**Background**

Fruit growers and small spraying contractors treat plots that a tractor can't enter, and they do it on foot with knapsack sprayers. They want a crop-spraying quadcopter, ordered from a farm dealer's catalogue, that one person can carry to the field in a pickup, fill, fly and rinse. They already own and charge 44.4 V, 16 Ah flight packs measuring 156 × 192 × 68 mm and weighing 4.1 kg.

**Goals**

- Carry 10 litres (10 kg) of spray liquid.
- Take off at no more than 25 kg with a full tank, the limit of the buyers' licence class.
- Hover fully loaded for nine minutes on one pack.
- Give full thrust of at least 1.7 times the loaded weight, for gusts.
- Spray the tank empty in four minutes or less at 3 bar.
- Cover a swath of at least 3 m from 2 m above the crop.
- Pack down by hand, without tools, to 950 × 950 × 600 mm.

**Constraints**

- 300 craft a year.
- It lands on rough ground and stubble: at least 70 mm clear under everything but the landing gear, which must take a 150 N sideways knock without bending.
- Electronics in the centre body are protected to IP65. Everything else meets spray, fertiliser and hose water, and must survive them.
- Nozzle bodies are catalogue items with a G1/4 inlet.
- The battery must come out without disturbing the tank, and the tank must come off for cleaning.
- The maker is a small machining and assembly shop. It has no means of making or cutting carbon-fibre laminate, and assembles by hand at the bench.

---

**What has to be lifted**

The licence limit leaves 15 kg for the dry craft with its battery. I start there and keep a running sum, because without carbon laminate the frame must be metal. My sum comes to about 18.1 kg, so a full tank means 28.1 kg. I size everything for that heavier craft: 28.1 × 9.81 = 276 N, or 69 N a rotor in hover.

Rotor diameter decides the flight time. Four 762 mm rotors sweep 1.82 m² and need 2.17 kW of ideal power at this weight. With two thirds overall efficiency that is 3.25 kW, and nine minutes take 490 of the pack's 710 Wh. With 610 mm rotors the craft would be smaller, but power rises by 762/610 to 4.1 kW and nine minutes take 610 Wh, which leaves too little to come home on. I take 762 mm and put the rotors on a 1,393 mm diagonal. Neighbours then stand 985 mm apart, with 223 mm between tips.

Each rotor is driven directly by a 100 rpm/V outrunner. Hover needs about 3,000 rpm. Even if all of its 810 W reached the shaft, the torque would be 810/314 = 2.6 N m, against 2.8 N m lasting. At 4,200 rpm thrust grows by (4,200/3,000)², nearly double. I design the structure for 150 N a rotor.

The blades are moulded in glass-filled nylon, in two hands. At 4,200 rpm each pulls outward with an estimated 2.2 kN. Across the eye, some 142 mm² remain beside bore and grooves, which gives 16 MPa; notch, damp and fatigue still call for a long spin test. A stainless bush, held in hub and hub plate, takes the pull in double shear, and the blades swing back on it for packing.

**Arms that pack away**

Even with the blades laid back, the open craft measures 1,074 mm over its motors, so the arms must fold. Folding them down fails: from hinge to the motor's outer edge is 433 mm, and the arms sit 420 mm above the ground. They therefore swing level about upright pins, all the same way round, through 132°. The blades lie along the tubes, and their tips then reach about 420 mm from the centre lines.

The hinge pin shouldn't carry flight loads. Fork and eye only guide the arm; a sleeve threaded M45 × 1.5 draws the arm's plug against a ring on the body side. Full thrust bends that joint with 150 N × 0.347 m = 52 N m. Eight turns by hand move the sleeve 12 mm, which frees the joint, and a retaining ring keeps the sleeve on the arm. An O-ring's friction hinders it from shaking loose. Two disc springs press the eye between friction washers, which holds a folded arm against 10 N at the pod; for a pickup's jolts it still needs a strap.

Both tubes are 35 mm 6061-T6. The inner one has a 1.5 mm wall, since it carries the full 81 N m at its root and is drilled for rivets: 81,400/1,268 mm³ = 64 MPa. The outer one sees 43 N m where it leaves the plug, so I give it 1 mm: 49 MPa. Yield is 276 MPa, but rivet holes about triple the stress beside them, so fatigue there has still to be tested. Locating screws and jig-drilled holes set each rotor upright.

At the body, each arm root passes about 85 N m on. A single 2.5 mm plate, bent over the root's 44 mm width, would see some 1,900 MPa. Two plates 46 mm apart take the same moment as a push and a pull of 1.8 kN in their own planes. They are laser-cut, 2.5 mm below and 2 mm above, and the bay between them houses the electronics.

The motor pods are die-cast in A380. Four a craft make 1,200 a year, enough for a die, and one casting gives the tube clamp, the motor's seat and the heat sink to which the speed controller is bonded. The roots and both halves of the fold start as extruded profiles, so that little is left to machine.

**Liquid low, electronics dry**

A tank on the roof would be easy to fill, but a leak would run over the electronics, and 10 kg would ride high on skids 502 mm apart. I hang it between the legs, with its deck at 264 mm. It is rotationally moulded in HDPE with a 3 mm wall; that suits a closed, faceted shape at 300 a year, and both threaded necks come out of the mould. The filler reaches out beyond the canopy's nose, where a can gets at it.

The battery fits between tank and body, in a bent tray. It slides out under the canopy's nose, 23 mm above the filler cap, and never touches the tank.

Eight flat-fan tips, two under each rotor, take 0.4 l/min each at 3 bar: 3.2 l/min together. The diaphragm pump gives 5 l/min open and 3.4 l/min at 3.5 bar, and its bypass opens at 5 bar if tips clog. With a 48 V motor it would fall short, because the loaded pack gives about 42 V. That would cut the open flow to 5 × 42/48 = 4.4, and 3 bar take off another (5 − 3.4) × 3/3.5 = 1.4, which leaves about 3.0 l/min. I take the 36 V motor, and the flight controller pulses its supply down to 36 V on average, whatever the pack's charge. Placing the tips under the rotors spreads them 985 mm and puts them in the downwash. The hoses run outside the arms and cross each fold in a shallow bow, so no liquid line shares a tube with the wiring.

The vacuum-formed ASA canopy closes on foam strips and collars, and leads enter through filled grommets. Pods and motors are allowed to drain instead; foam bungs close both ends of the wiring's way through each arm.

**Current**

Loaded hover draws 77 A at 42 V. AWG4 leads run through an anti-spark plug on a leg, and pulling that plug isolates everything. A heavy-copper board splits the supply into two AWG12 leads an arm, with slack for the fold. The drives have no fuses, because one that opened would drop the craft; each controller limits its own current.

**Building and servicing it**

The lower plate comes first, with leg sockets, roots, posts, electronics and tray. Then come the arms, the drives built and plugged up at the bench, and the nozzle drops. Legs and skids follow, and the tank rises between them to its clamps. Hoses and leads are laid before upper plate and canopy slide in from the nose. Propellers and battery are last. A drive comes off as one unit; eight screws, two plugs, one hose and the pump lead's stick-on mount free the tank.

**Against the brief**

- 10 litres: the tank is sized for it with little air space; to be tested by filling.
- 25 kg at take-off: missed. The estimate is 28.1 kg, so within the licence it carries 6.9 litres. This is the price of a metal frame. Either 3.1 kg comes off the dry craft, or I ask the buyer whether a 6.9-litre tank will do; whatever the leg sockets' stronger hold and the sleeves' catches and clamps add must be saved on top.
- Nine minutes: 490 of 710 Wh by calculation; to be tested.
- Thrust of 1.7 times weight: missed by estimate from half charge down; to be tested, above all near the end of a charge. It needs 3,000 × √1.7 = 3,910 rpm and at least 77 × 1.7^1.5 = 171 A. If 77 A lower the pack from 44.4 to 42 V, 171 A leave 39 V, or 3,900 rpm even without load. The motors must be wound for more rpm per volt.
- Empty in four minutes at 3 bar: met by estimate; to be tested. The tips need 3.1 minutes at that pressure. At their 3.2 l/min the pump gives (5 − 3.2) × 3.5/(5 − 3.4) = 3.9 bar, which leaves 0.9 bar for hoses, meter and valves.
- 3 m swath: to be tested.
- Packed size: met, about 845 mm square and 523 mm high over the satellite receivers, without tools.
- 70 mm ground clearance: met, 79 mm under the pump.
- 150 N knock: missed by calculation; to be tested. The legs themselves hold. At the skid's middle two share it, each bent by 75 N × 0.318 m = 24 N m, or 44 MPa. At a skid's end the nearer leg takes 150 × 291/116 = 376 N, or 120 N m. A 1.5 mm wall would yield at 103 N m, so the legs have 2.5 mm, which yields at 148 N m. The lower plate is too weak: even a knock at the middle brings it 75 N × 0.373 m = 28 N m at each socket, and a 35 mm strip of 2.5 mm sheet alone would see some 770 MPa. The tank and the arm roots beside the sockets brace legs and plate; whether they do so enough, only a test can tell. The sockets' hold on the body must be made stronger before release. A knock at a skid's end brings one socket 376 N × 0.373 m = 140 N m, and how to lead that into both plates, past arm roots, tray and wiring, has still to be worked out.
- IP65 for the centre body: to be tested.
- Battery and tank each come off alone: met.
- Catalogue nozzle bodies with a G1/4 inlet: met.
- Spray, fertiliser and hose water: not shown. The sleeves' retaining rings are blackened spring steel and must become stainless; open motors and painted pods need a soak in fertiliser.

Two weak spots come from my own choices and stay open. With four rotors, losing one drive loses the craft. The flight controller must therefore be set to refuse to leave a fenced area, fly at no more than 5 m/s and 8 m above the ground, which leaves room over fruit trees, and stop every drive within half a second of losing one. It knows the loss by the sudden tilt, and whether half a second is enough has still to be tested. The craft is thrown farthest with an empty tank, when the other three can push it with 450/18.1 = 25 m/s². Aimed 45° upward until they stop, they carry it 4.7 m outward and 1 m up, and leave it moving at 14 m/s outward and 3.9 m/s upward. From 9 m it then comes down in 1.8 s, another 25 m on. That makes some 30 m, so people must keep at least 40 m outside the fence; I have to ask the buyer whether the plots allow it. And a hand-tight sleeve gives only some 0.3 kN of preload (3 N m over 0.2 × 45 mm), which keeps the joint's faces shut up to 0.33 kN × 21.5 mm = 7 N m at most. Hover alone brings 69 N × 0.347 m = 24 N m, so they work in every flight. The sleeve needs a firmer clamp, and their wear needs watching in an endurance test. A sleeve that backed off would let its arm fold in flight, so each needs a catch that locks it by shape. It must hold the sleeve at whatever angle it comes tight, open by hand and stay shut under vibration, and that has still to be worked out and tried. The model below has neither these catches and clamps, nor stainless retaining rings, nor the leg sockets' stronger hold, nor an answer to its weight and thrust yet, and its release waits for them all.

design.py (build123d, millimetres) builds the pieces and their assembly, and ends with product, the parts list, where each made piece names the folder of its shop programs. Its other words: bodies: what moves as one, the first standing still; joins: how the copies of a body hold; joints: a tree, each at 0 in the pose drawn; stops: copies that meet at the end of a range; order: each copy with the way it comes from, and how far; show: about six seconds of the product at work; carries: the load of its use; yearly: how many are made in a year; spec: the ratings, loads, sizes and flows of such a product; drives: what moves each axis; tools: tool points with their payload; balances: it walks, flies, swims or balances; harnesses: wires and cables with their ends, holds and runs, cut to length. Part 1 of 3:

FILE: design.py
"""Ten-litre crop-spraying quadcopter with folding arms. The nose points to +y."""

import math
from bisect import bisect
from collections import defaultdict, namedtuple
from functools import cache

from build123d import *


# ---- Layout. An arm's frame has x outward from the craft's centre, on the tube's axis.
ARM_Z = 420
ARM_ANGLES = (45, 135, 225, 315)  # nose right, nose left, tail left, tail right
ROTOR_R = 1393 / 2
ROTOR_HANDS = (1, -1, 1, -1)  # 1 turns anticlockwise, seen from above
ROTOR_ANGLES = (134, 45, 129.5, 46)
BLADE_ANGLES = ((4, -4), (-3, 3), (0, 0), (0, 0))
PITCH = {3: 0.5, 4: 0.7, 5: 0.8}  # ISO coarse threads
CLEAR = {3: 3.4, 4: 4.5, 5: 5.5}
LEAD_IN, EDGE_BREAK, PRINT_PLAY, WASHER_T = 0.3, 0.4, 0.3, 1
RELIEF_D, RELIEF_W = 3.9, 1.5  # behind an M5 thread

# ---- Centre body
PLATE_T, BELLY_T = 2, 2.5
BAY_H = 46  # between the plates
BAY_Z = ARM_Z - BAY_H / 2
BELLY_Z = BAY_Z - BELLY_T
ROOF_Z = BAY_Z + BAY_H + PLATE_T
LOWER_INSET, UPPER_INSET = 3, 6.5  # from the canopy's rim
HATCH_W, HATCH_L = 130, 170
SIDE_POSTS = [(x, y) for x in (-122.5, 122.5) for y in (-18, 18)]
END_POSTS = [(x, y) for x in (-35, 35) for y in (-156, 156)]
POST_D, POST_THREAD = 6, 9
GROMMETS, MAIN_GROMMET_AT = {"tail": (0, -142), "nose": (0, 155), "left": (-113, 0)}, (113, 0)
GROMMET, MAIN_GROMMET = (20, 15), (25, 19)  # hole and bore
SEAL_T, SEAL_W, SEAL_INSET = 4, 4.2, 0.8  # foam strips that the skirt presses

# ---- Canopy
CANOPY_WALL, CANOPY_DRAFT, CANOPY_EDGE_R = 1.7, 3, 4
CANOPY_RIM_Z = 395.5
# A quarter of the rim, by x, y and radius of its corners: the body, which ends in a sharp crease, and the waist with the ear that flares from it
CANOPY_PLAN = [(122, 94, 130), (73, 165, 85), (0, 185, 0)]
EAR_PLAN = [(133, 48, 90), (142, 87, 12), (80, 149, 0)]
CANOPY_FLAT = sum(EAR_PLAN[1][:2]) / math.sqrt(2)
WAIST_Z = ROOF_Z + CANOPY_WALL  # between its ears the canopy lies on the upper plate
CANOPY_WASHER_T, CANOPY_WASHER_SET = 1.5, 1.35  # rubber, under each screw's head
EAR_Z, EAR_R, EAR_ASIDE, EAR_BLEND = 458, 110, 12, 30  # each ear arches over its arm, with its crest a little toward the waist
NOTCH_R, COLLAR_R, COLLAR_T = 22.5, 24.2, 10  # a foam collar fills each notch
DOME_FOOT_Z, DOME_BULGE, DOME_STATIONS = 436, 0.12, 15
# y, half width at the foot, half width at the crease, height of the crease, height of the crown
DOME = [(-190, 66, 52, 441, 446), (-165, 91, 60, 454, 461), (-120, 116, 67, 475, 482), (-60, 122, 68, 488, 494), (0, 122, 68, 492, 497),
        (60, 122, 66, 492, 497), (115, 116, 63, 487, 490), (160, 93, 59, 461, 468), (190, 66, 52, 438, 443)]

# ---- Arms
TUBE_D, TUBE_WALL = 35, 1
STUB_WALL = 1.5  # the stub bears the full 81 N m and the rivets
TUBE_SEAT = TUBE_D + 0.1  # bores for drawn 35 mm tube
SEAT_RELIEF = 0.5  # a blind seat runs on past its tube, clear of the tool's radius
ROOT_X, ROOT_L, ROOT_W = 106, 48, 44
ROOT_SCREWS = [(x, y) for x in (7, 41) for y in (-17.5, 17.5)]
ROOT_PINCH = [(14, 27), (34, 27)]
EAR_H, SLIT = 16, 1.5
SEAL_BUSH_T, SEAL_BUSH_BORE, SEAL_BUSH_SLIT, SEAL_BUSH_X, SEAL_BUSH_SQUEEZE = 8, 8.5, 1, 6, 3  # slit, to go over leads that have their plugs on
FOLD_X = 318  # the outer face of the socket's head; the fold's sizes run from it
FOLD_RANGE = 132
PIN_AT, PIN_D = (-10, 35), 6
SOCKET_L, SOCKET_D, HEAD_L, HEAD_D = 73, 39, 20, 47
STUB_END, FOLD_BORE = -6, 32
STUB_L = FOLD_X + STUB_END - ROOT_X
RIVET_XS, RIVET_ANGLES, RIVET_D = (-64, -34), (-25, 90, 205), 3
FORK_H, LUG_H, LUG_R, SHIM_T = 32, 16, 9, 0.5
FORK_PLAY = 0.5  # under the upper cheek, which stays as extruded; the pin's step takes it up
FORK_ROUND_AT, FORK_ROUND_R = (PIN_AT[0], PIN_AT[1] - 1), 10.5
SOCKET_PINCH, SOCKET_EAR = (-10, -29), 35
SOCKET_SAW_D, SOCKET_SAW_AT, CROSS_SLIT_Y = 80, (-10, -54), -11  # two saw cuts free the pinch jaws and stop short of the thread
THROAT_L, THROAT_D, THROAT_BORE = 32, 43, 35  # the two halves meet on the throat's end, under the sleeve
LOCK_D, LOCK_PITCH, LOCK_TURNS = 45, 1.5, 8  # M45 x 1.5
LOCK_THREAD = (16, THROAT_L)
PLUG_L, PLUG_D, PLUG_SEAT_X, PLUG_BORE, CABLE_CHAMFER = 93, 39.9, 38, 25, 1
WAIST_D, WAIST, PLUG_RIVET_X = 40, (38, 55), 48  # the rivets' heads lie in it, clear of the sleeve
LUG_KNEE = (12, 14)  # from here the lug runs inside the throat's slot
ORING_X, ORING_BORE, ORING_CORD, ORING_GROOVE = 75, 37.5, 1.5, 2  # squeezed 13%
STOP_X, STOP_T, STOP_BORE = 89, 1.2, 38.4  # the ring that keeps the sleeve captive
SLEEVE_X, SLEEVE_L, SLEEVE_D = 22, 55, 51
SLEEVE_THREAD, SLEEVE_LIP_X = (0, 12), 38.5  # a union nut: its lip draws the plug's shoulder toward the socket
SHOULDER_X = SLEEVE_X + SLEEVE_LIP_X
GRIP_FLUTES, GRIP_FLUTE_D, GRIP_FLUTE_DEPTH, GRIP_FLUTE_X = 16, 10, 0.7, 9
PIN_HEAD_AF, PIN_HEAD_H, PIN_L, PIN_THREAD_L = 12, 3, 33.5, 9
PIN_STEP_D, PIN_STEP_L, PIN_KEY_H = 11, 8, 2.5  # the step passes the upper cheek and presses on the lug; a ridge keys the head
DISC_SPRING_T, DISC_SPRING_RISE = 0.7, 0.1  # as fitted; free, the cone rises 0.3
LOCATE_R, LOCATE_HOLE = 22, 4.05  # a screw through each clamp into its tube sets the roll and keeps the tube in
SOCKET_LOCATE_X, LOCATE_FACE_D = -13, 10
ROOT_LOCATE_X, POD_LOCATE_X = 24, -66
HOSE_D, MAIN_HOSE_D = 8, 10
CLIP_X, CLIP_W, CLIP_WALL, CLIP_PINCH_Y, CLIP_EAR_H = 485, 8, 2, 23.5, 6.5
CLIP_DROP = (TUBE_D + HOSE_D) / 2 + 3
P_CLIP_EYE, P_CLIP_W, P_CLIP_T, P_CLIP_TURN = (0, 12, -7), 9, 1, 15  # under a screw of each arm's root, turned toward nose or tail
MAST_X, MAST_CLAMP_W, MAST_CLAMP_D, MAST_FOOT, MAST_D, MAST_L, MAST_STUD = 172, 14, 50, 33, 8, 55, 7
PUCK_D, PUCK_H = 62, 15

# ---- Motor pods; their sizes run from the rotor's axis
POD_D, POD_TOP, POD_FLOOR, POD_DECK, POD_WALL, POD_DRAFT = 86, 8, -24, 4, 2.5, 2
CLAMP_D, CLAMP_X, TUBE_END = 42, -104.5, -55.5
TUBE_L = ROTOR_R + TUBE_END - FOLD_X - PLUG_SEAT_X
POD_EAR_XS, POD_EAR_Y, POD_EAR_W, POD_EAR_H = (-98, -84), 24.5, 7.5, 16
POD_PINCH = [(x, y) for x in POD_EAR_XS for y in (-POD_EAR_Y, POD_EAR_Y)]
POD_SAW_D, POD_SAW_AT = 63, (-90, 42)
COVER_SCREWS = [(x, y) for x in (-25.5, 25.5) for y in (-25.5, 25.5)]
COVER_D, COVER_T = 84, 2
COVER_DRAINS, COVER_DRAIN_D = [(0, -33), (0, 33), (33, 0)], 3
BUNG_X, BUNG_HOLE_Z, BUNG_SQUEEZE = -54, -5.5, 2
GASKET_T, GASKET_GAP, GASKET_STOP_D = 1.2, 1, 6  # a steel ring round each screw sets the squeeze
COVER_Z = POD_FLOOR - GASKET_GAP - COVER_T
MOTOR_D, MOTOR_H, MOTOR_BOSS = 88.6, 40, 2
MOTOR_SCREWS = [(x, y) for x in (-22, 22) for y in (-14, 14)]
SEAT_SCREWS = [(x, y) for x in (-8, 8) for y in (-14.5, 14.5)]
STATOR_D, STATOR_H, STATOR_Z, SLOTS, POLES, SHAFT_D = 81, 20, 11, 36, 40, 12
BEARING_D, BEARING_W, BEARING_ZS = 24, 6, (2, 27)  # 6901
PHASE_X, PHASE_HOLE, PHASE_SOCKET_X = 30, 16, -2
ESC = (34, 60, 14)

# ---- Propellers
PROP_D, PIVOT_X, BLADE_RANGE = 762, 37, 106
HUB_W, HUB_T, HUB_BLOCK_L, HUB_PLATE_T, HUB_PILOT = 22, 8, 40, 2.5, 10
HUB_SLOT_X, HUB_SLOT = 24, (10, 4)
HUB_SCREWS = [(x, y) for x in (-12, 12) for y in (-7, 7)]
BLADE_ROOT_D, BLADE_ROOT_T, BLADE_EDGE = 28, 8, 0.8
BLADE_CONE, BLADE_CONE_X = 2, 12  # the blade rises from its neck, so that its pull offsets the bending by its lift
BLADE_GATE = (3.5, 3)  # wide and high, at the heel
BLADE_SKIN, BLADE_GROOVE, BLADE_GROOVE_YS, BLADE_GROOVE_XS = 3.7, 2, (3, 9), (7, 58)  # ribs under root and neck
BUSH_D, BUSH_PLAY, BUSH_BORE, BUSH_SEAT, WAVE_GAP = 8, 0.04, 5.2, 2, 0.7
HUB_H = HUB_T + BLADE_ROOT_T + 2 * SHIM_T + WAVE_GAP
BUSH_L = BUSH_SEAT + HUB_H - HUB_T + HUB_PLATE_T
PIVOTS = [(PIVOT_X, 0), (-PIVOT_X, 0)]
BLADE_L, BLADE_TIP_W, BLADE_TIP_R, BLADE_STATIONS = PROP_D / 2 - PIVOT_X, 22, 8, 41
# distance from the pivot, leading edge, trailing edge, thickness, angle
BLADE = [(7, 11, -11, 7.4, 0), (17, 13.5, -12, 7.4, 0), (35, 18.5, -17.5, 6.8, 11), (66, 24, -31, 4.8, 21), (115, 24.5, -28.5, 4.5, 19.5),
         (200, 21.5, -22, 3.8, 14), (280, 16, -15.5, 2.9, 11), (BLADE_L + 1, 9.5, -9.5, 1.9, 9)]

# ---- Landing gear. A leg's frame has z up the leg, from the belly.
LEG_D, LEG_SEAT, LEG_SPLAY, LEG_Y = 20, 20.1, 20, 58
SKID_X, SKID_Z, SKID_L = 251, 22, 466
LEG_WALL, SKID_WALL = 2.5, 2  # they yield at 148 and 128 N m; a knock at a skid's end bends the nearer leg with 120 N m
SPLAY = math.radians(LEG_SPLAY)
LEG_REACH = (BELLY_Z - SKID_Z) / math.cos(SPLAY)
LEG_X = SKID_X - LEG_REACH * math.sin(SPLAY)
LEG_TOP, LEG_L = 19, 364
LEG_HEAD_D, LEG_SOCKET_D, LEG_SOCKET_L, LEG_BOLT = 35, 26, 58, 42
LEG_SCREWS = [(x, y) for x in (-7.5, 7.5) for y in (-7.5, 7.5)]
TEE_D, TEE_L, TEE_H, TEE_BOLT = 27, 36, 48, 34
TEE_SEAT = LEG_REACH - LEG_TOP - LEG_L
FOAM_D, FOAM_BORE, FOAM_Y, FOAM_L = 42, 19, 77, 146
SKID_CAP_D, SKID_CAP_L = 44, 16
TANK_CLAMP_Z, TANK_CLAMP_D, TANK_CLAMP_H = 222, 26, 26  # a slit collar, cut level above and below
TANK_CLAMP_DROP = (BELLY_Z - TANK_CLAMP_Z) / math.cos(SPLAY)
TANK_CLAMP_X = LEG_X + TANK_CLAMP_DROP * math.sin(SPLAY)
CLAMP_EAR_L, CLAMP_EAR_W, CLAMP_PINCH = 19, 12, [(15.5, 1), (15.5, 14)]  # x and z of each pinch screw
TAB_L, TAB_W, TAB_T, TAB_BAR, TAB_NECK, TAB_STEP_X = 35, 42, 6, 14, 12, -22
TAB_SCREWS = [(-31, y) for y in (-15, 15)]  # a straight key passes on either side of the leg

# ---- Tank: a faceted core, grown all round by the edge radius
TANK_WALL, TANK_R, BLEND_R = 3, 10, 6
FACETS = (-90, -50, -15, 0, 45, 90)  # the ways in which the right half's sides face
# height, and the distance of each side from the centre
TANK_RINGS = [(150, (108, 118, 120, 118, 140, 130)), (210, (182, 180, 166, 156, 184, 168)), (254, (146, 145, 131, 122, 156, 150))]
TANK_FLOOR, TANK_BELT, TANK_DECK = TANK_RINGS[0][0] - TANK_R, TANK_RINGS[1][0], TANK_RINGS[2][0] + TANK_R
INSERT_HEAD, INSERT_HEAD_D, INSERT_D, INSERT_L = 1, 8.5, 6.4, 9.5  # flanged M5 heat-set insert, for a 6.4 hole
INSERT_HOLE_L = INSERT_L + 1.5  # blind: the wall closes over each hole's pin as a boss
LEDGE_X, LEDGE_W, LEDGE_Z = 137, 50, TANK_CLAMP_Z - INSERT_HEAD
DECK_POCKETS = [(0, -132, 40, 14), *[(sx * x, *rest) for sx in (1, -1) for x, *rest in ((47, -76, 52, 16), (40, -28, 24, 44))]]  # x, y, width, length
POCKET_DEPTH = 4
DECK_INSERTS = [(41, -104), (62, -104), (112, -20)]
TAIL_INSERTS = [(38, 0.12), (38, 0.82)]  # x, and how far down the tail facet
VENT_Y, VENT_HOLE = -108, 12
FILLER_Y, SPOUT_R, SPOUT_TOP, SUMP_Y, SUMP_Z = 212, 58, 260, 68, 124
Neck = namedtuple("Neck", "d pitch height bore")
FILLER, DRAIN = Neck(90, 6, 24, 68), Neck(40, 4, 19, 20)  # moulded with the tank
NECK_EDGE_R, NECK_ROOT_R, NECK_TURNS, NECK_PLAY = 5, 2, 1.5, 0.3
RIDGE_H, RIDGE_CREST, RIDGE_ANGLE, RIDGE_TURN = 1 / 3, 0.2, 60, 45  # the threads: height and crest in pitches, flank angle, where they start
NECK_TOP, DRAIN_Z = SPOUT_TOP + FILLER.height, SUMP_Z - DRAIN.height
CAP_D, CAP_H, CAP_T, CAP_DRAFT, CAP_TURNS, CAP_GASKET_T = 96, 27, 3.5, 1, 3, 2
CAP_RIBS, CAP_RIB_W, CAP_RIB_H, CAP_RIB_DRAFT = 24, 3, 2, 1.5
CAP_BORE, CAP_BEVEL = FILLER.d + 2 * (NECK_PLAY - RIDGE_H * FILLER.pitch), 1.8  # the thread is bevelled at both ends
CAP_RELIEF_D, CAP_RELIEF_W, CAP_STEP = FILLER.d + 1, 7, 0.2  # the relief stops a step short of the moulded roof
GASKET_SET = 0.85 * CAP_GASKET_T

# ---- Spray gear
PUMP_Z, PUMP_Y, PUMP_D = 106, -125, 44
PUMP_PORT_X, PUMP_PORT_Y = 46, 108  # from the motor's end
PUMP_FEET, PUMP_FOOT_H = [(x, y) for x in (-36, 36) for y in (55, 127)], 10
PUMP_HEAD_Y, PUMP_HEAD_L, PUMP_SCREWS = 94, 30, [(x, z) for x in (-16, 16) for z in (-16, 16)]
METER_AT, METER_PORT, METER_DROP, METER_LUG = (-92, 68), 30, 17, 23
METER_LUG_T, METER_SLOT = 3, 8.5  # slotted lugs take up the tank's shrinkage
METER_SOCKET = Rot(0, 0, 150) * Pos(24, 0, -21)  # M8, three pins
OUTLET_DROP, OUTLET_X = 14, 32
TEE_Y, UNION_T, UNION_PORT, BRANCH_X, BRANCH_PITCH = 8, 15, 22, 74, 15
BLOCK, BLOCK_PORT_Z, BLOCK_SCREWS = (28, 25, 25), -8.5, [(6, -8.5), (6, 8.5)]
G18, G14 = (9.73, 0.907), (13.16, 1.337)  # G1/8 and G1/4 pipe threads
FITTING_H = 21
STEM_D, STEM_BORE, STEM_L, STEM_THREAD, STEM_CHAMFER = 8, 4, 88, 8, 0.7  # hard-drawn tube, M8 x 1 at both ends
STEM_GUIDE = 5  # the plain tube enters the block, so that a knock does not bend it at the thread
ADAPTER_H = 32
NOZZLE_ANGLES = (139, -36, 235, 25)  # as swivelled: the way of the anti-drip valve
FORK_DROP, FORK_ANGLE, FORK_L = 48, 38, 34

# ---- Electrics
BATTERY, BATTERY_Y = (156, 192, 68), 56  # two 6S blocks of 190 x 76 x 65 side by side, under one wrap
TRAY_T, TRAY_BEND_R, TRAY_W, TRAY_H, TRAY_FLANGE = 2, 2, 160, 88, 18
TRAY_LIP_W, TRAY_LIP_H, STOP_PAD_H = 50, 24, 16  # the pack slides home against this padded lip
TRAY_FLOOR_YS, TRAY_FLANGE_YS = (BATTERY_Y - BATTERY[1] / 2, BATTERY_Y + BATTERY[1] / 2), (-30, 44)
TRAY_Z = BELLY_Z - TRAY_H
TRAY_SCREWS = [(x, y) for x in (-91, 91) for y in (-20, 32)]
PAD_T, STRAP_X, STRAP_W, STRAP_T = 4, 40, 20, 1.2
BOARD_W, BOARD_CORNER, BOARD_T, BOARD_POST, BRACKET_POST = 112, 56, 2, 10, 15
BOARD_HOLES = [(x, y) for x in (-28, 28) for y in (-15, 15)]
TERMINALS, TERMINAL, LUG_T = {"plus": (46, -11), "minus": (46, 11)}, (13, 13, 10), 2  # M6 press-fit blocks for the main lead's lugs
TERMINAL_PINS, TERMINAL_HOLE = [(2.54 * i, 2.54 * j) for i in range(-2, 3) for j in range(-2, 3)], 1.5
XT90_R, XT90_PITCH, XT90_HOLE = 41, 10.9, 3.8  # the arm sockets' pins
BOARD_Z = BAY_Z + BOARD_POST
BRACKET_Z = BOARD_Z + BOARD_T + BRACKET_POST
CONTROLLER, POWER_MODULE, RECEIVER = (46, 72, 16), (50, 28, 14), (50, 34, 14)
# JST GH sockets: pins, the way their face looks, and their place along it
CONTROLLER_PORTS = {"motor 1": (2, 0, 28), "motor 2": (2, 180, -28), "motor 3": (2, 180, 28), "motor 4": (2, 0, -28), "meter": (3, 180, 0),
                    "puck 1": (4, 270, -13), "supply": (6, 270, 0), "puck 2": (4, 270, 13), "radio": (5, 90, -13), "pump": (2, 90, 0)}
RECEIVER_PORT = (5, 270, 13)
POWER_MODULE_AT, RECEIVER_AT = (-16, -108), (0, 98)
AERIALS, AERIAL_L, SMA = [(-56, 192), (56, 192)], 114, (6.35, 0.706)  # SMA: 1/4-36 UNS
GUARD_D, GUARD_BORE, GUARD_H = 24, 11, 6
MAIN_PLUG, MAIN_PLUG_PITCH, MAIN_PLUG_DROP = (15, 32, 34), 17, 142

UP = (Align.CENTER, Align.CENTER, Align.MIN)
DOWN = (Align.CENTER, Align.CENTER, Align.MAX)
CUT = Mode.SUBTRACT


# ======== Features
Drilled = namedtuple("Drilled", "at along d depth tap thread pitch ream", defaults=(None,) * 4)


def tapped(at, along, size, thread, pitch=None):
    """A tapped hole, drilled three pitches deeper than its thread."""
    pitch = pitch or PITCH[size]
    return Drilled(at, along, round((size - pitch) * 20) / 20, thread + 3 * pitch, size, thread, pitch)


def half_section(points, plane=Plane.XZ):
    """The face to revolve: (radius, z) for an upright piece, (x, radius) for a lying one."""
    return Face(Wire.make_polygon([plane.from_local_coords(p) for p in points]))


def rod(d, start, end, mode=Mode.ADD):
    way = Vector(end) - Vector(start)
    add(Solid.make_cylinder(d / 2, way.length, Plane(start, z_dir=way)), mode=mode)


def drill(holes):
    """Cuts holes with the drill's point; threads stand at their major diameter."""
    for hole in holes:
        r = (hole.ream or hole.d) / 2
        mouth = [(hole.tap / 2, 0), (hole.tap / 2, hole.thread), (r, hole.thread)] if hole.tap else [(r, 0)]
        section = half_section([(0, 0), *mouth, (r, hole.depth), (0, hole.depth + 0.6 * r)])
        add(Plane(hole.at, z_dir=hole.along) * Solid.revolve(section, 360, Axis.Z), mode=CUT)


def cross_hole(d, z, across):
    """A hole along y through a piece of that width."""
    return Drilled((0, -across / 2, z), (0, 1, 0), d, across + 1)


def rounded_box(size, radius, at):
    box = Solid.make_box(*size, Plane(Vector(at) - Vector(size) / 2))
    return box.fillet(radius, box.edges())


def polar(radius, angle):
    return radius * math.cos(math.radians(angle)), radius * math.sin(math.radians(angle))


def between(a, b, share):
    return tuple(u + (v - u) * share for u, v in zip(a, b))


def faired(rows, count):
    """Evenly spaced stations along a table's first column, on the fair curve that rounds off the table's corners."""
    for _ in range(7):
        rows = [rows[0], *[between(a, b, share) for a, b in zip(rows, rows[1:]) for share in (0.25, 0.75)], rows[-1]]
    along, stations = [row[0] for row in rows], []
    for n in range(1, count - 1):
        at = along[0] + (along[-1] - along[0]) * n / (count - 1)
        k = bisect(along, at)
        stations.append(between(rows[k - 1], rows[k], (at - along[k - 1]) / (along[k] - along[k - 1])))
    return [rows[0], *stations, rows[-1]]


def make_ring(d, bore, height):
    with BuildPart() as ring:
        Cylinder(d / 2, height, align=UP)
        Cylinder(bore / 2, height, align=UP, mode=CUT)
    return ring.part


# ======== Canopy and centre body
def rounded_plan(quarter, inset):
    """The outline of which quarter gives the corners, drawn in by inset."""
    right = [*[(x, -y, r) for x, y, r in quarter[::-1]], *quarter]
    corners = right + [(-x, -y, r) for x, y, r in right if x]
    with BuildSketch() as plan:
        Polygon(*[(x, y) for x, y, _ in corners], align=None)
        for x, y, radius in corners:
            if radius:
                fillet(plan.vertices().sort_by_distance((x, y, 0))[0], radius)
        if inset:
            offset(amount=-inset, kind=Kind.INTERSECTION)
    face = plan.face()
    return face if face.normal_at().Z > 0 else -face


@cache
def body_plan(inset):
    """The canopy's rim, drawn in by inset."""
    with BuildSketch() as plan:
        add([rounded_plan(CANOPY_PLAN, inset), rounded_plan(EAR_PLAN, inset)])
    return plan.face()


def skirt(quarter, wall, below):
    """The drafted sides, carried on above the crown."""
    lean = math.tan(math.radians(CANOPY_DRAFT))
    return Solid.make_loft([Pos(0, 0, CANOPY_RIM_Z + z) * rounded_plan(quarter, wall + lean * z).outer_wire() for z in (-below, 110)], ruled=True)


def skirt_top(part):
    """The edges at which the drafted sides meet the roof."""
    sides = part.faces().filter_by(lambda face: face.bounding_box().min.Z < CANOPY_RIM_Z + 1 and face.normal_at().Z > 0.01)
    return [edge for side in sides for edge in side.edges() if edge.bounding_box().min.Z > DOME_FOOT_Z - CANOPY_WALL]


def dome_points(y, foot, crease, crease_z, crown_z):
    """Foot, middle of the flank, crease and crown of the dome's right half."""
    high, wide = crease_z - DOME_FOOT_Z, foot - crease
    bulge = DOME_BULGE * high / math.hypot(high, wide)
    return [Vector(x, y, z) for x, z in ((foot, DOME_FOOT_Z), (foot - wide / 2 + bulge * high, DOME_FOOT_Z + high / 2 + bulge * wide), (crease, crease_z), (0, crown_z))]


def dome(wall):
    """A low crown between two creases, with a full flank on each side, drawn in by wall."""
    rows, sections = [dome_points(*row) for row in faired(DOME, DOME_STATIONS)], []
    for before, row, after in zip(rows[:1] + rows, rows, rows[1:] + rows[-1:]):
        flank = Edge.make_three_point_arc(*row[:3])
        across = [flank % 0, flank % 0.5, flank % 1 + (row[3] - row[2]).normalized(), Vector(-1, 0, 0)]
        normals = [way.cross(b - a).normalized() for way, a, b in zip(across, before, after)]
        right = [p + Vector(n.X, 0, n.Z) * wall / (1 - n.Y ** 2) for p, n in zip(row, normals)]
        left = [Vector(-p.X, p.Y, p.Z) for p in right[2::-1]]
        under = [Vector(p.X, p.Y, CANOPY_RIM_Z - 20) + Vector(math.copysign(20, p.X), 0, 0) for p in (left[2], right[0])]
        sections.append(Wire([*[Edge.make_three_point_arc(*arc) for arc in (right[:3], (*right[2:], left[0]), left)], *Wire.make_polygon([left[2], *under, right[0]], close=False).edges()]))
    return Solid.make_loft(sections)


@cache
def canopy_form(wall, below=0):
    """Body and ears as one solid, smaller by wall and carried on below the rim."""
    with BuildPart() as ear:
        with BuildSketch(Plane.YZ.rotated((0, 0, ARM_ANGLES[0]))) as arch:
            with Locations((-EAR_ASIDE, EAR_Z - EAR_R)):
                Circle(EAR_R - wall)
            Rectangle(CANOPY_FLAT, WAIST_Z - wall, align=(Align.MAX, Align.MIN))
            fillet(arch.vertices().sort_by_distance((-EAR_ASIDE, WAIST_Z, 0))[0], EAR_BLEND + wall)
        extrude(amount=CANOPY_FLAT + 5)
        add(skirt(EAR_PLAN, wall, below), mode=Mode.INTERSECT)
        split(bisect_by=Plane.YZ.offset(EAR_PLAN[-1][0] + 3))
        split(bisect_by=Plane.ZX)
        fillet(skirt_top(ear.part), CANOPY_EDGE_R - wall)
        mirror(about=Plane.XZ)
    with BuildPart() as form:
        add(dome(wall))
        add(skirt(CANOPY_PLAN, wall, below), mode=Mode.INTERSECT)
        split(bisect_by=Plane.YZ)
        fillet(skirt_top(form.part), CANOPY_EDGE_R - wall)
        add(ear.part)
        mirror(about=Plane.YZ)
    return Pos(0, 0, -CANOPY_RIM_Z) * form.part


CANOPY_HOLES = [Drilled((x, y, WAIST_Z - CANOPY_RIM_Z), (0, 0, -1), CLEAR[3], 4) for x, y in SIDE_POSTS]


def make_canopy():
    with BuildPart() as canopy:
        add(canopy_form(0))
        add(canopy_form(CANOPY_WALL, 2), mode=CUT)
        for angle in ARM_ANGLES:  # a notch over each arm
            with BuildSketch(Plane((*polar(CANOPY_FLAT - 7, angle), 0), x_dir=polar(1, angle + 90), z_dir=polar(1, angle))):
                SlotCenterToCenter(2 * (ARM_Z - CANOPY_RIM_Z), 2 * NOTCH_R, rotation=90)
            extrude(amount=10, mode=CUT)
        drill(CANOPY_HOLES)
    return canopy.part


def root_screw_places(screws=ROOT_SCREWS):
    return [tuple((Rot(0, 0, angle) * Pos(ROOT_X + x, y)).position)[:2] for angle in ARM_ANGLES for x, y in screws]


def leg_screw_places():
    return [(sx * LEG_X + x, sy * LEG_Y + y) for sx in (1, -1) for sy in (1, -1) for x, y in LEG_SCREWS]


def lower_plate_blank():
    with BuildPart() as plate:
        with BuildSketch():
            add(body_plan(LOWER_INSET))
            for d, places in ((CLEAR[4], root_screw_places() + leg_screw_places() + TRAY_SCREWS), (CLEAR[3], SIDE_POSTS + END_POSTS + BOARD_HOLES),
                              (GROMMET[0], list(GROMMETS.values())), (MAIN_GROMMET[0], [MAIN_GROMMET_AT])):
                with Locations(places):
                    Circle(d / 2, mode=CUT)
        extrude(amount=BELLY_T)
    return plate.part


def make_lower_plate():
    with BuildPart() as plate:
        add(lower_plate_blank())
        chamfer([edge for face in plate.faces().filter_by(Axis.Z) for edge in face.outer_wire().edges()], EDGE_BREAK)
    return plate.part


def make_aerial_bracket():
    (x, y), posts = AERIALS[1], [(x, y) for x, y in END_POSTS if y > 0]
    root = posts[0][1]
    with BuildPart() as bracket:  # reaches out under the canopy's nose
        with BuildSketch() as plan:
            Polygon((0, root + 14), (20, root + 14), (26, root - 8), (44, root - 8), (x + 10, y - 6), (x + 10, y + 10), (x - 10, y + 10), (32, root + 27), (0, root + 27), align=None)
            mirror(about=Plane.YZ)
            fillet(plan.vertices().filter_by(lambda v: abs(v.X) > 1), 4)
            for d, places in ((CLEAR[3], posts), (6.5, AERIALS)):
                with Locations(places):
                    Circle(d / 2, mode=CUT)
        extrude(amount=PLATE_T)
    return bracket.part


def make_upper_plate():
    with BuildPart() as plate:
        with BuildSketch():
            add(body_plan(UPPER_INSET))
            SlotOverall(HATCH_L, HATCH_W, rotation=90, mode=CUT)
            with Locations((0, -122), (0, 122)):  # over power module and receiver
                SlotOverall(90, 40, mode=CUT)
            with Locations((96, 0), (-96, 0)):
                SlotOverall(96, 36, rotation=90, mode=CUT)
            with Locations(root_screw_places(ROOT_SCREWS + ROOT_PINCH)):  # a key reaches the pinch screws through the plate
                Circle(CLEAR[4] / 2, mode=CUT)
            with Locations(SIDE_POSTS + END_POSTS):
                Circle(CLEAR[3] / 2, mode=CUT)
        extrude(amount=PLATE_T)
    return plate.part


def make_canopy_seal(angle):
    """The strip between two arm roots, on the side that lies at that angle."""
    with BuildPart() as seal:
        with BuildSketch():
            add(body_plan(SEAL_INSET))
            add(body_plan(SEAL_INSET + SEAL_W), mode=CUT)
            with Locations(polar(COLLAR_R * math.sqrt(2), angle)):
                Rectangle(200, 200, rotation=angle - 45, align=Align.MIN, mode=Mode.INTERSECT)
        extrude(amount=SEAL_T)
    return seal.part


def make_side_seal():
    return make_canopy_seal(0)


def make_end_seal():
    return make_canopy_seal(90)


def make_arm_collar():
    with BuildPart() as collar:
        with BuildSketch():
            Circle(COLLAR_R)
            split(bisect_by=Plane.ZX)
            Rectangle(2 * COLLAR_R, BAY_H / 2, align=(Align.CENTER, Align.MAX))
            Circle(TUBE_D / 2 - 0.25, mode=CUT)
        extrude(amount=COLLAR_T)
    return collar.part


def lead_slot(at):
    """In a foam bush, the leads' hole and the slit that leads to it; the squeeze shuts the slit."""
    with Locations(at):
        Circle(SEAL_BUSH_BORE / 2, mode=CUT)
        Rectangle(SEAL_BUSH_SLIT, TUBE_D, align=(Align.CENTER, Align.MIN), mode=CUT)


def make_cable_seal():
    with BuildPart() as seal:
        with BuildSketch():
            Circle(TUBE_D / 2 - STUB_WALL + SEAL_BUSH_SQUEEZE)
            lead_slot((0, 0))
        extrude(amount=SEAL_BUSH_T)
    return seal.part


POST_HOLES = [tapped((0, 0, 0), (0, 0, 1), 3, POST_THREAD), tapped((0, 0, BAY_H), (0, 0, -1), 3, POST_THREAD)]


def make_frame_post():
    with BuildPart() as post:
        Cylinder(POST_D / 2, BAY_H, align=UP)
        drill(POST_HOLES)
    return post.part


# ======== Arms
def pinch_holes(places, size, height):
    """Clear in the upper ear, tapped in the lower."""
    ear = (height - SLIT) / 2
    return [hole for x, y in places for hole in (Drilled((x, y, height / 2), (0, 0, -1), CLEAR[size], ear + 0.2), tapped((x, y, -SLIT / 2), (0, 0, -1), size, ear + 1.5))]


def radial(x, radius, angle):
    """A point on a lying round, at that angle from +y toward +z, and the way from it to the axis."""
    return (x, *polar(radius, angle)), (0, *polar(-1, angle))


def locating_thread(x, angle):
    return tapped(*radial(x, LOCATE_R, angle), 4, 6.5)


def locating_hole(x, angle):
    return Drilled(*radial(x, TUBE_D / 2, angle), LOCATE_HOLE, 3)


ROOT_HOLES = [*[tapped((x, y, s * BAY_H / 2), (0, 0, -s), 4, 9) for x, y in ROOT_SCREWS for s in (1, -1)], *pinch_holes(ROOT_PINCH, 4, EAR_H), locating_thread(ROOT_LOCATE_X, 180)]


def root_section(bore):
    with BuildSketch() as section:
        Circle(TUBE_D / 2 + 3.5)
        with Locations((ROOT_W / 2 - 4.5, 0), (4.5 - ROOT_W / 2, 0)):
            RectangleRounded(9, BAY_H, 1)
        with Locations((ROOT_W / 2, 0)):
            RectangleRounded(22, EAR_H, 2)
        Circle(bore / 2, mode=CUT)
    return section.face()


def make_arm_root():
    seat = TUBE_SEAT / 2
    with BuildPart() as root:
        extrude(Plane.YZ * root_section(TUBE_SEAT), ROOT_L, dir=(1, 0, 0))
        revolve(half_section([(ROOT_L - 1, seat - 0.5), (ROOT_L, seat + 0.5), (ROOT_L, seat - 0.5)]), Axis.X, mode=CUT)  # lead-in
        Box(ROOT_L, ROOT_W, SLIT, align=(Align.MIN, Align.MIN, Align.CENTER), mode=CUT)
        drill(ROOT_HOLES)
    return root.part


def rivet_holes(xs, d, x0=0):
    return [Drilled(*radial(x0 + x, d / 2, angle), RIVET_D + 0.1, 5) for x in xs for angle in RIVET_ANGLES]


STUB_HOLES = [*rivet_holes(RIVET_XS, TUBE_D, FOLD_X - ROOT_X), locating_hole(ROOT_LOCATE_X, 180), locating_hole(FOLD_X - ROOT_X + SOCKET_LOCATE_X, 90)]
TUBE_HOLES = [*rivet_holes([PLUG_RIVET_X], TUBE_D, -PLUG_SEAT_X), locating_hole(TUBE_L + POD_LOCATE_X - TUBE_END, 270)]


def make_tube(length, wall, holes):
    with BuildPart() as tube:
        with BuildSketch(Plane.YZ):
            Circle(TUBE_D / 2)
            Circle(TUBE_D / 2 - wall, mode=CUT)
        extrude(amount=length)
        drill(holes)
    return tube.part


def make_arm_stub():
    return make_tube(STUB_L, STUB_WALL, STUB_HOLES)


def make_arm_tube():
    return make_tube(TUBE_L, TUBE_WALL, TUBE_HOLES)


def pin_hole(d, top, depth):
    return Drilled((*PIN_AT, top), (0, 0, -1), d - 0.2, depth + 2, ream=d)


FORK_GAP = LUG_H + 2 * SHIM_T
CHEEK_T = (FORK_H - FORK_GAP) / 2
SOCKET_HOLES = [pin_hole(PIN_STEP_D, FORK_H / 2, CHEEK_T), pin_hole(PIN_D, -FORK_GAP / 2, CHEEK_T), *pinch_holes([SOCKET_PINCH], 4, EAR_H),
                *rivet_holes(RIVET_XS, SOCKET_D), locating_thread(SOCKET_LOCATE_X, 90)]
# x and radius, from the joint face inward; both edges that the leads pass are bevelled
THROAT_INSIDE = [(THROAT_L, THROAT_BORE / 2 + CABLE_CHAMFER), (THROAT_L - CABLE_CHAMFER, THROAT_BORE / 2), (0, THROAT_BORE / 2), ((FOLD_BORE - THROAT_BORE) / 2, FOLD_BORE / 2)]


def socket_section():
    """The head with its fork and pinch ear, across the tube."""
    with BuildSketch() as section:
        Rectangle(PIN_AT[1] + HEAD_L / 2, FORK_H, align=(Align.MIN, Align.CENTER))
        Rectangle(PIN_AT[1] - PIN_HEAD_AF / 2 - 0.2, FORK_H / 2 + PIN_KEY_H, align=Align.MIN)
        with Locations((HEAD_D / 2 + 0.5, FORK_PLAY / 2)):
            Rectangle(30, FORK_GAP + FORK_PLAY, align=(Align.MIN, Align.CENTER), mode=CUT)
        Rectangle(SOCKET_EAR, EAR_H, align=(Align.MAX, Align.CENTER))
        Circle(HEAD_D / 2)
        Circle(FOLD_BORE / 2, mode=CUT)
    return section.face()


def make_fold_socket():
    """The sleeve screws on its throat, which takes the 57 N m of full thrust at under 20 MPa."""
    seat, lock, neck, start = TUBE_SEAT / 2, LOCK_D / 2, THROAT_D / 2, LOCK_THREAD[0]
    with BuildPart() as socket:
        revolve(half_section([(0, 0), (0, neck), (start, neck), (start, lock), (THROAT_L - 1, lock), (THROAT_L, lock - 1), (THROAT_L, 0)]), Axis.X)
        Box(THROAT_L, LOCK_D, FORK_GAP, align=(Align.MIN, Align.MIN, Align.CENTER), mode=CUT)  # the lug swings through this slot
        with Locations((0, CROSS_SLIT_Y, 0)):
            Box(SLIT, LOCK_D, LOCK_D, align=(Align.MIN, Align.MAX, Align.CENTER), mode=CUT)
        extrude(Plane.YZ * socket_section(), HEAD_L, dir=(-1, 0, 0))
        with BuildSketch():  # the fork ends round about the pin
            with Locations(PIN_AT):
                Rectangle(HEAD_L + 2, HEAD_L, align=(Align.CENTER, Align.MIN))
            with Locations(FORK_ROUND_AT):
                Circle(FORK_ROUND_R, mode=CUT)
        extrude(amount=FORK_H, both=True, mode=CUT)
        rod(SOCKET_D, (-SOCKET_L, 0, 0), (-HEAD_L, 0, 0))
        revolve(half_section([(-SOCKET_L, 0), (-SOCKET_L, seat + 0.5), (-SOCKET_L + 0.5, seat), (STUB_END + SEAT_RELIEF, seat), (STUB_END + SEAT_RELIEF, 0)]), Axis.X, mode=CUT)
        revolve(half_section([(THROAT_L, 0), *THROAT_INSIDE, (THROAT_INSIDE[-1][0], 0)]), Axis.X, mode=CUT)
        with BuildSketch():  # the pinch slit
            with Locations((SOCKET_SAW_AT[0] - SOCKET_L / 2, SOCKET_SAW_AT[1])):
                SlotCenterToCenter(SOCKET_L, SOCKET_SAW_D)
        extrude(amount=SLIT / 2, both=True, mode=CUT)
        rod(LOCATE_FACE_D, (SOCKET_LOCATE_X, 0, LOCATE_R), (SOCKET_LOCATE_X, 0, HEAD_D), CUT)
        drill(SOCKET_HOLES)
    return socket.part


PLUG_HOLES = [pin_hole(PIN_D, LUG_H / 2, LUG_H), *rivet_holes([PLUG_RIVET_X], WAIST_D)]
LUG_TIP = PIN_AT[1] + LUG_R + 0.5
LUG_HEEL = (SLEEVE_X - 3, PIN_AT[1] - LUG_R)


def plug_section(d):
    """A round with the lug's bar, across the tube."""
    with BuildSketch() as section:
        Circle(d / 2)
        Rectangle(LUG_TIP, LUG_H, align=(Align.MIN, Align.CENTER))
        Circle(PLUG_BORE / 2, mode=CUT)
    return section.face()


def lug_tangent():
    """The angle on the eye at which the lug's back leaves it for the heel."""
    dx, dy = LUG_HEEL[0] - PIN_AT[0], LUG_HEEL[1] - PIN_AT[1]
    return math.degrees(math.atan2(dy, dx) + math.acos(LUG_R / math.hypot(dx, dy)))


def make_fold_plug():
    seat, collar, barrel, bore, (w0, w1) = TUBE_SEAT / 2, THROAT_D / 2, PLUG_D / 2, PLUG_BORE / 2, WAIST
    g0, g1, floor = ORING_X - ORING_GROOVE / 2, ORING_X + ORING_GROOVE / 2, PLUG_SEAT_X - SEAT_RELIEF
    under, behind, back = [Vector(PIN_AT) + Vector(polar(LUG_R, angle)) for angle in (270, 180, lug_tangent())]
    with BuildPart() as plug:
        with BuildSketch() as lug:
            with BuildLine():
                ThreePointArc(under, behind, back)
                Polyline(back, LUG_HEEL, (THROAT_L, under.Y), (THROAT_L, LUG_KNEE[1]), LUG_KNEE, (0, under.Y), under)
            make_face()
            fillet(lug.vertices().sort_by_distance((0, under.Y, 0))[0], 5)
        extrude(amount=LUG_H / 2, both=True)
        revolve(half_section([(LUG_HEEL[0], collar), (THROAT_L, collar), (THROAT_L, LUG_TIP), (LUG_HEEL[0], LUG_TIP)]), Axis.X, mode=CUT)  # room for the sleeve
        revolve(half_section([(THROAT_L + CABLE_CHAMFER, bore), (THROAT_L, bore + CABLE_CHAMFER), (THROAT_L, collar),
                              (w0, collar), (w0, WAIST_D / 2), (w1, WAIST_D / 2), (w1, collar), (SHOULDER_X, collar), (SHOULDER_X, barrel),
                              (g0, barrel), (g0, ORING_BORE / 2), (g1, ORING_BORE / 2), (g1, barrel),
                              (STOP_X, barrel), (STOP_X, STOP_BORE / 2), (STOP_X + STOP_T + 0.1, STOP_BORE / 2), (STOP_X + STOP_T + 0.1, barrel),
                              (PLUG_L - 0.5, barrel), (PLUG_L, barrel - 0.5), (PLUG_L, seat + 0.5), (PLUG_L - 0.5, seat),
                              (floor, seat), (floor, bore + CABLE_CHAMFER), (floor - CABLE_CHAMFER, bore)]), Axis.X)
        drill(PLUG_HOLES)
    return plug.part


SLEEVE_OUTSIDE = [(0, SLEEVE_D / 2 - 1), (2, SLEEVE_D / 2), (44, SLEEVE_D / 2), (48, 23.5), (SLEEVE_L - 1, 23.5), (SLEEVE_L, 22.5)]
SLEEVE_RELIEF_D, SLEEVE_LIP_D = LOCK_D + 0.6, PLUG_D + 0.2
GRIP_FLUTE_R = (SLEEVE_D + GRIP_FLUTE_D) / 2 - GRIP_FLUTE_DEPTH


def make_lock_sleeve():
    relief, lip, end = SLEEVE_RELIEF_D / 2, SLEEVE_LIP_D / 2, SLEEVE_THREAD[1]
    with BuildPart() as sleeve:
        inside = [(0, LOCK_D / 2), (end, LOCK_D / 2), (end, relief), (SLEEVE_LIP_X, relief), (SLEEVE_LIP_X, lip + LEAD_IN), (SLEEVE_LIP_X + 1, lip), (SLEEVE_L, lip)]
        revolve(half_section(inside + SLEEVE_OUTSIDE[::-1]), Axis.X)
        with BuildSketch(Plane.YZ.offset(GRIP_FLUTE_X)):
            with PolarLocations(GRIP_FLUTE_R, GRIP_FLUTES):
                Circle(GRIP_FLUTE_D / 2)
        extrude(amount=SLEEVE_L, mode=CUT)
    return sleeve.part


# radius and z, from the tip to the head
PIN_PROFILE = [(1.9, -PIN_L - PIN_THREAD_L), (2.5, -PIN_L - PIN_THREAD_L + 0.6), (2.5, -PIN_L - RELIEF_W), (RELIEF_D / 2, -PIN_L - RELIEF_W), (RELIEF_D / 2, -PIN_L),
               (2.5, -PIN_L), (PIN_D / 2 - 0.02, -PIN_L + 0.5), (PIN_D / 2 - 0.02, -PIN_STEP_L),
               (PIN_STEP_D / 2 - LEAD_IN, -PIN_STEP_L), (PIN_STEP_D / 2 - 0.02, LEAD_IN - PIN_STEP_L), (PIN_STEP_D / 2 - 0.02, 0)]


def make_hinge_pin():
    with BuildPart() as pin:
        with BuildSketch():
            RegularPolygon(PIN_HEAD_AF / 2, 6, major_radius=False)
        extrude(amount=PIN_HEAD_H)
        revolve(half_section([(0, PIN_PROFILE[0][1]), *PIN_PROFILE, (0, 0)]), Axis.Z)
    return pin.part


MAST_PINCH_Y, PINCH_W = 30, 13
MAST_SOCKET = 13


def make_mast_clamp():
    with BuildPart() as clamp:
        with BuildSketch(Plane.YZ) as side:
            Circle(MAST_CLAMP_D / 2)
            Rectangle(14, MAST_FOOT, align=(Align.CENTER, Align.MIN))
            Rectangle(MAST_PINCH_Y + 5, PINCH_W, align=(Align.MIN, Align.CENTER))
            fillet(side.vertices().filter_by(lambda v: abs(v.Y) > 1), 1.5)
            Circle(TUBE_SEAT / 2, mode=CUT)
            Rectangle(50, SLIT, align=(Align.MIN, Align.CENTER), mode=CUT)
        extrude(amount=MAST_CLAMP_W / 2, both=True)
        rod(MAST_D + PRINT_PLAY, (0, 0, MAST_FOOT), (0, 0, MAST_FOOT - MAST_SOCKET), CUT)
        drill([Drilled((0, MAST_PINCH_Y, PINCH_W / 2), (0, 0, -1), CLEAR[3], PINCH_W + 1)])
    return clamp.part


def make_hose_clip():
    """A slit band round the arm, with an eye under it that grips the hose."""
    with BuildPart() as clip:
        with BuildSketch(Plane.YZ) as side:
            Circle(TUBE_D / 2 + CLIP_WALL)
            with Locations((0, -CLIP_DROP)):
                Circle(HOSE_D / 2 + CLIP_WALL)
            fillet(side.vertices().filter_by(lambda v: -CLIP_DROP + 1 < v.Y < -1), 4)
            RectangleRounded(CLIP_PINCH_Y + CLIP_W / 2, CLIP_EAR_H, 1, align=(Align.MIN, Align.CENTER))
            Circle(TUBE_SEAT / 2, mode=CUT)
            Rectangle(TUBE_D, SLIT, align=(Align.MIN, Align.CENTER), mode=CUT)
            with Locations((0, -CLIP_DROP)):
                Circle(HOSE_D / 2, mode=CUT)
        extrude(amount=CLIP_W / 2, both=True)
        chamfer(clip.edges().filter_by(GeomType.CIRCLE).filter_by(lambda edge: abs(2 * edge.radius - TUBE_SEAT) < 0.01), 2 * LEAD_IN)
        drill([Drilled((0, CLIP_PINCH_Y, CLIP_EAR_H / 2), (0, 0, -1), CLEAR[3], CLIP_EAR_H + 1)])
    return clip.part


MAST_END = [(1.9, MAST_STUD), (2.5, MAST_STUD - 0.6), (2.5, RELIEF_W), (RELIEF_D / 2, RELIEF_W), (RELIEF_D / 2, 0), (MAST_D / 2, 0)]  # radius, and height over the shoulder


def make_mast():
    with BuildPart() as mast:
        revolve(half_section([(0, -MAST_SOCKET), (MAST_D / 2 - LEAD_IN, -MAST_SOCKET), (MAST_D / 2, LEAD_IN - MAST_SOCKET),
                              *[(r, MAST_L + h) for r, h in MAST_END[::-1]], (0, MAST_L + MAST_STUD)]), Axis.Z)
    return mast.part


# ======== Motor pods and propellers
POD_HOLES = [*[Drilled((x, y, POD_TOP), (0, 0, -1), CLEAR[4], POD_DECK + 1) for x, y in MOTOR_SCREWS], Drilled((PHASE_X, 0, POD_TOP), (0, 0, -1), PHASE_HOLE, POD_DECK + 1),
             *[tapped((x, y, POD_FLOOR), (0, 0, 1), 3, 8) for x, y in COVER_SCREWS], *pinch_holes(POD_PINCH, 3, POD_EAR_H), locating_thread(POD_LOCATE_X, 270)]


def cable_way_section():
    with BuildSketch() as mouth:
        Circle(TUBE_D / 2 - 2)
        with Locations((0, POD_TOP - POD_DECK - 0.5)):
            Rectangle(TUBE_D, TUBE_D, align=(Align.CENTER, Align.MIN), mode=CUT)
        fillet(mouth.vertices().group_by(Axis.Y)[-1], 2)
    return mouth.face()


def pod_cable_way():
    """From the tube's seat into the controller's room"""
    with BuildPart() as way:
        with BuildSketch(Plane.YZ.offset(TUBE_END - 1)):
            add(cable_way_section())
        extrude(amount=23, taper=1.5)
    return way.part


def make_pod_bung():
    """Closed-cell foam; it shuts the cable way against water from the tube"""
    with BuildPart() as bung:
        with BuildSketch():
            add(cable_way_section())
            offset(amount=BUNG_SQUEEZE)
            lead_slot((0, BUNG_HOLE_Z))
        extrude(amount=SEAL_BUSH_T)
    return bung.part


def pod_room(stock):
    r, lean, floor, roof = POD_D / 2, math.tan(math.radians(POD_DRAFT)), POD_FLOOR - stock, POD_TOP - POD_DECK
    with BuildPart() as room:
        revolve(half_section([(0, floor), (r - POD_WALL - 0.2, floor), (r - POD_WALL - 0.2 - lean * (roof - floor), roof), (0, roof)]), Axis.Z)
        with BuildSketch(Plane.XY.offset(roof)):  # a rib for each of the cover's screws
            for x, y in COVER_SCREWS:
                SlotCenterPoint((1.2 * x, 1.2 * y), (x, y), 8)
        extrude(amount=floor - roof, taper=1.5, mode=CUT)
        fillet(room.edges(Select.NEW).filter_by(lambda edge: edge.bounding_box().size.Z > 20), 1.5)
        fillet(room.faces().sort_by(Axis.Z)[-1].edges(), 0.8)
    return room.part

def pod_casting(stock=0):
    """The pod without its tube seat, with stock on the motor's and the cover's face."""
    r, lean, top, floor = POD_D / 2, math.tan(math.radians(POD_DRAFT)), POD_TOP + stock, POD_FLOOR - stock
    with BuildPart() as pod:
        rod(CLAMP_D, (CLAMP_X, 0, 0), (-30, 0, 0))
        with BuildSketch(Plane.XZ):  # the barrel slopes down under the motor
            Polygon((TUBE_END + 1, CLAMP_D / 2 + 1), (-46, POD_TOP - 1), (0, POD_TOP - 1), (0, CLAMP_D / 2 + 1), align=None)
        extrude(amount=CLAMP_D, both=True, mode=CUT)
        with BuildSketch():
            with Locations([(x, 0) for x in POD_EAR_XS]):
                SlotCenterToCenter(2 * POD_EAR_Y, POD_EAR_W, rotation=90)
        extrude(amount=POD_EAR_H / 2, both=True, taper=POD_DRAFT)
        with Locations((POD_LOCATE_X, 0, -LOCATE_R)):  # a seat for the locating screw
            Cone(LOCATE_FACE_D / 2, LOCATE_FACE_D / 2 + 1, 3, align=UP)
        revolve(half_section([(0, floor), (r + lean * floor, floor), (r, 0), (r - lean * top, top), (0, top)]), Axis.Z)
        add([pod_room(stock), pod_cable_way()], mode=CUT)
    return pod.part


def make_motor_pod():
    seat = TUBE_SEAT / 2
    with BuildPart() as pod:
        add(pod_casting())
        revolve(half_section([(CLAMP_X, 0), (CLAMP_X, seat + 0.5), (CLAMP_X + 0.5, seat), (TUBE_END + SEAT_RELIEF, seat), (TUBE_END + SEAT_RELIEF, 0)]), Axis.X, mode=CUT)
        with BuildSketch():  # a saw cut on each side frees the clamp's two jaws
            with Locations([(POD_SAW_AT[0] - 30, s * POD_SAW_AT[1]) for s in (1, -1)]):
                SlotCenterToCenter(60, POD_SAW_D)
        extrude(amount=SLIT / 2, both=True, mode=CUT)
        drill(POD_HOLES)
    return pod.part


def make_pod_cover():
    with BuildPart() as cover:
        with BuildSketch():
            Circle(COVER_D / 2)
            with Locations(COVER_SCREWS + BLOCK_SCREWS):
                Circle(CLEAR[3] / 2, mode=CUT)
            with Locations(COVER_DRAINS):  # whatever seeps or condenses in the pod runs out
                Circle(COVER_DRAIN_D / 2, mode=CUT)
        extrude(amount=COVER_T)
    return cover.part


def make_pod_gasket():
    with BuildPart() as gasket:
        with BuildSketch():
            Circle(COVER_D / 2)
            Circle(COVER_D / 2 - 5, mode=CUT)
            with Locations(COVER_SCREWS):
                Circle(5)
                Circle(GASKET_STOP_D / 2, mode=CUT)
        extrude(amount=GASKET_T)
    return gasket.part


HUB_HOLES = [Drilled((0, 0, HUB_H), (0, 0, -1), HUB_PILOT - 0.2, HUB_H + 2, ream=HUB_PILOT), *[Drilled((x, y, HUB_H), (0, 0, -1), CLEAR[3], HUB_H + 1) for x, y in HUB_SCREWS],
             *[tapped((x, y, HUB_T), (0, 0, -1), 5, HUB_T + 2) for x, y in PIVOTS]]
HUB_PLATE_HOLES = [Drilled((x, y, HUB_PLATE_T), (0, 0, -1), BUSH_D - 0.2, HUB_PLATE_T + 2, ream=BUSH_D) for x, y in PIVOTS]


def make_hub():
    with BuildPart() as hub:
        with BuildSketch():
            SlotCenterToCenter(2 * PIVOT_X, HUB_W)
        extrude(amount=HUB_T)
        Box(HUB_BLOCK_L, HUB_W, HUB_H, align=UP)
        with Locations([(x, y, HUB_T) for x, y in PIVOTS]):
            Hole(BUSH_D / 2, BUSH_SEAT)
        drill(HUB_HOLES)
    return hub.part


def make_hub_plate(holes=HUB_PLATE_HOLES):
    with BuildPart() as plate:
        with BuildSketch():
            SlotCenterToCenter(2 * PIVOT_X, HUB_W)
            Circle(HUB_PILOT / 2, mode=CUT)
            with Locations(HUB_SCREWS):
                Circle(CLEAR[3] / 2, mode=CUT)
            with Locations((HUB_SLOT_X, 0), (-HUB_SLOT_X, 0)):
                SlotOverall(*HUB_SLOT, mode=CUT)
        extrude(amount=HUB_PLATE_T)
        drill(holes)
    return plate.part


def make_blade_bush():
    """Seated in hub and hub plate, it carries the blade's 2.2 kN pull in double shear."""
    with BuildPart() as bush:
        Cylinder((BUSH_D - BUSH_PLAY) / 2, BUSH_L, align=UP)
        chamfer(bush.edges().filter_by(GeomType.CIRCLE), LEAD_IN)
        Hole(BUSH_BORE / 2)
    return bush.part


def blade_section(hand, x, lead, trail, thick, angle):
    """An aerofoil with a round nose, a fuller back than face, and a blunt trailing edge."""
    rise, camber = math.tan(math.radians(angle)), 0.25 * min(angle / 7, 1)
    cone = max(x - BLADE_CONE_X, 0) * math.tan(math.radians(BLADE_CONE))

    def point(u, side):
        y = lead + (trail - lead) * u
        depth = 2.6 * math.sqrt(u) * (1 - u) * (thick - BLADE_EDGE / 3)
        return Vector(x, hand * y, cone + y * rise + side * (depth * (0.5 + side * camber) + u * BLADE_EDGE / 2))

    steps = (1, 0.75, 0.5, 0.28, 0.12, 0.03)
    points = [*[point(u, 1) for u in steps], point(0, 1), *[point(u, -1) for u in steps[::-1]]]
    return Wire([Edge.make_spline(points, parameters=list(range(len(points)))), Edge.make_line(points[-1], points[0])])


BLADE_HOLES = [Drilled((0, 0, BLADE_ROOT_T / 2), (0, 0, -1), BUSH_D + 0.1, BLADE_ROOT_T + 1)]


@cache
def blade_aerofoil(hand):
    return Solid.make_loft([blade_section(hand, *row) for row in faired(BLADE, BLADE_STATIONS)])


@cache
def blade_form(hand):
    r, h = BLADE_ROOT_D / 2, BLADE_ROOT_T / 2
    with BuildPart() as form:
        revolve(half_section([(0, -h), (r - 0.2, -h), (r, 0), (r - 0.2, h), (0, h)], Plane.YZ), Axis.Z)
        add(blade_aerofoil(hand))
        with BuildSketch():  # a square tip with rounded corners
            with Locations((BLADE_L, 0)):
                Rectangle(2 * BLADE_TIP_R, 2 * BLADE_TIP_W)
                RectangleRounded(BLADE_TIP_W, BLADE_TIP_W, BLADE_TIP_R, align=(Align.MAX, Align.CENTER), mode=CUT)
        extrude(amount=BLADE_TIP_W, mode=CUT)
    return form.part


@cache
def blade_grooves(hand):
    """They run the way of the pull, the outer one round the eye, and leave ribs as thick as the skin."""
    (inner, outer), (start, stop), deep = BLADE_GROOVE_YS, BLADE_GROOVE_XS, BLADE_ROOT_T
    with BuildPart() as grooves:
        with BuildSketch(Plane.XY.offset(-deep)):
            Circle(outer + BLADE_GROOVE / 2)
            Circle(outer - BLADE_GROOVE / 2, mode=CUT)
            split(bisect_by=Plane.YZ, keep=Keep.BOTTOM)
            for x, y in ((0, outer), (0, -outer), (start, inner), (start, -inner)):
                SlotCenterPoint(((x + stop) / 2, y), (stop, y), BLADE_GROOVE)
        extrude(amount=2 * deep, taper=1)
        add(Pos(0, 0, -BLADE_SKIN) * blade_form(hand), mode=Mode.INTERSECT)
    return grooves.part


def blade_moulding(hand):
    """At 4200 rpm the 2.2 kN pull gives 16 MPa across the eye, and with the lift 20 MPa in the neck."""
    with BuildPart() as blade:
        add(blade_form(hand))
        add(blade_grooves(hand), mode=CUT)
        for side in (Plane.XY, Plane.YX):  # the eye is moulded shut and drilled, so that it has no weld line
            with BuildSketch(side.offset(BLADE_ROOT_T / 2)):
                Circle(BUSH_D / 2 - 0.2)
            extrude(amount=-2.5, taper=2, mode=CUT)
        with Locations((-BLADE_ROOT_D / 2, 0, 0)):  # the gate is cut off flush with this land
            Box(2, *BLADE_GATE, align=(Align.MIN, Align.CENTER, Align.CENTER))
    return blade.part


def make_blade(hand):
    with BuildPart() as blade:
        add(blade_moulding(hand))
        drill(BLADE_HOLES)
    return blade.part


def make_blade_ccw():
    return make_blade(1)


def make_blade_cw():
    return make_blade(-1)


# ======== Landing gear
BELLY_PLANE = Plane(Rot(0, LEG_SPLAY, 0))  # the lower plate's underside, in a leg's frame
LEG_SOCKET_HOLES = [cross_hole(CLEAR[4], -LEG_BOLT, LEG_SOCKET_D), *[tapped(tuple(BELLY_PLANE.from_local_coords(p)), tuple(-BELLY_PLANE.z_dir), 4, 9) for p in LEG_SCREWS]]
LEG_SOCKET_TOP, LEG_SOCKET_CORE = 7, 8
LEG_SOCKET_OUTSIDE = [(LEG_SOCKET_D / 2 - 1, -LEG_SOCKET_L), (LEG_SOCKET_D / 2, 1 - LEG_SOCKET_L), (LEG_SOCKET_D / 2, -24), (LEG_HEAD_D / 2, -14)]
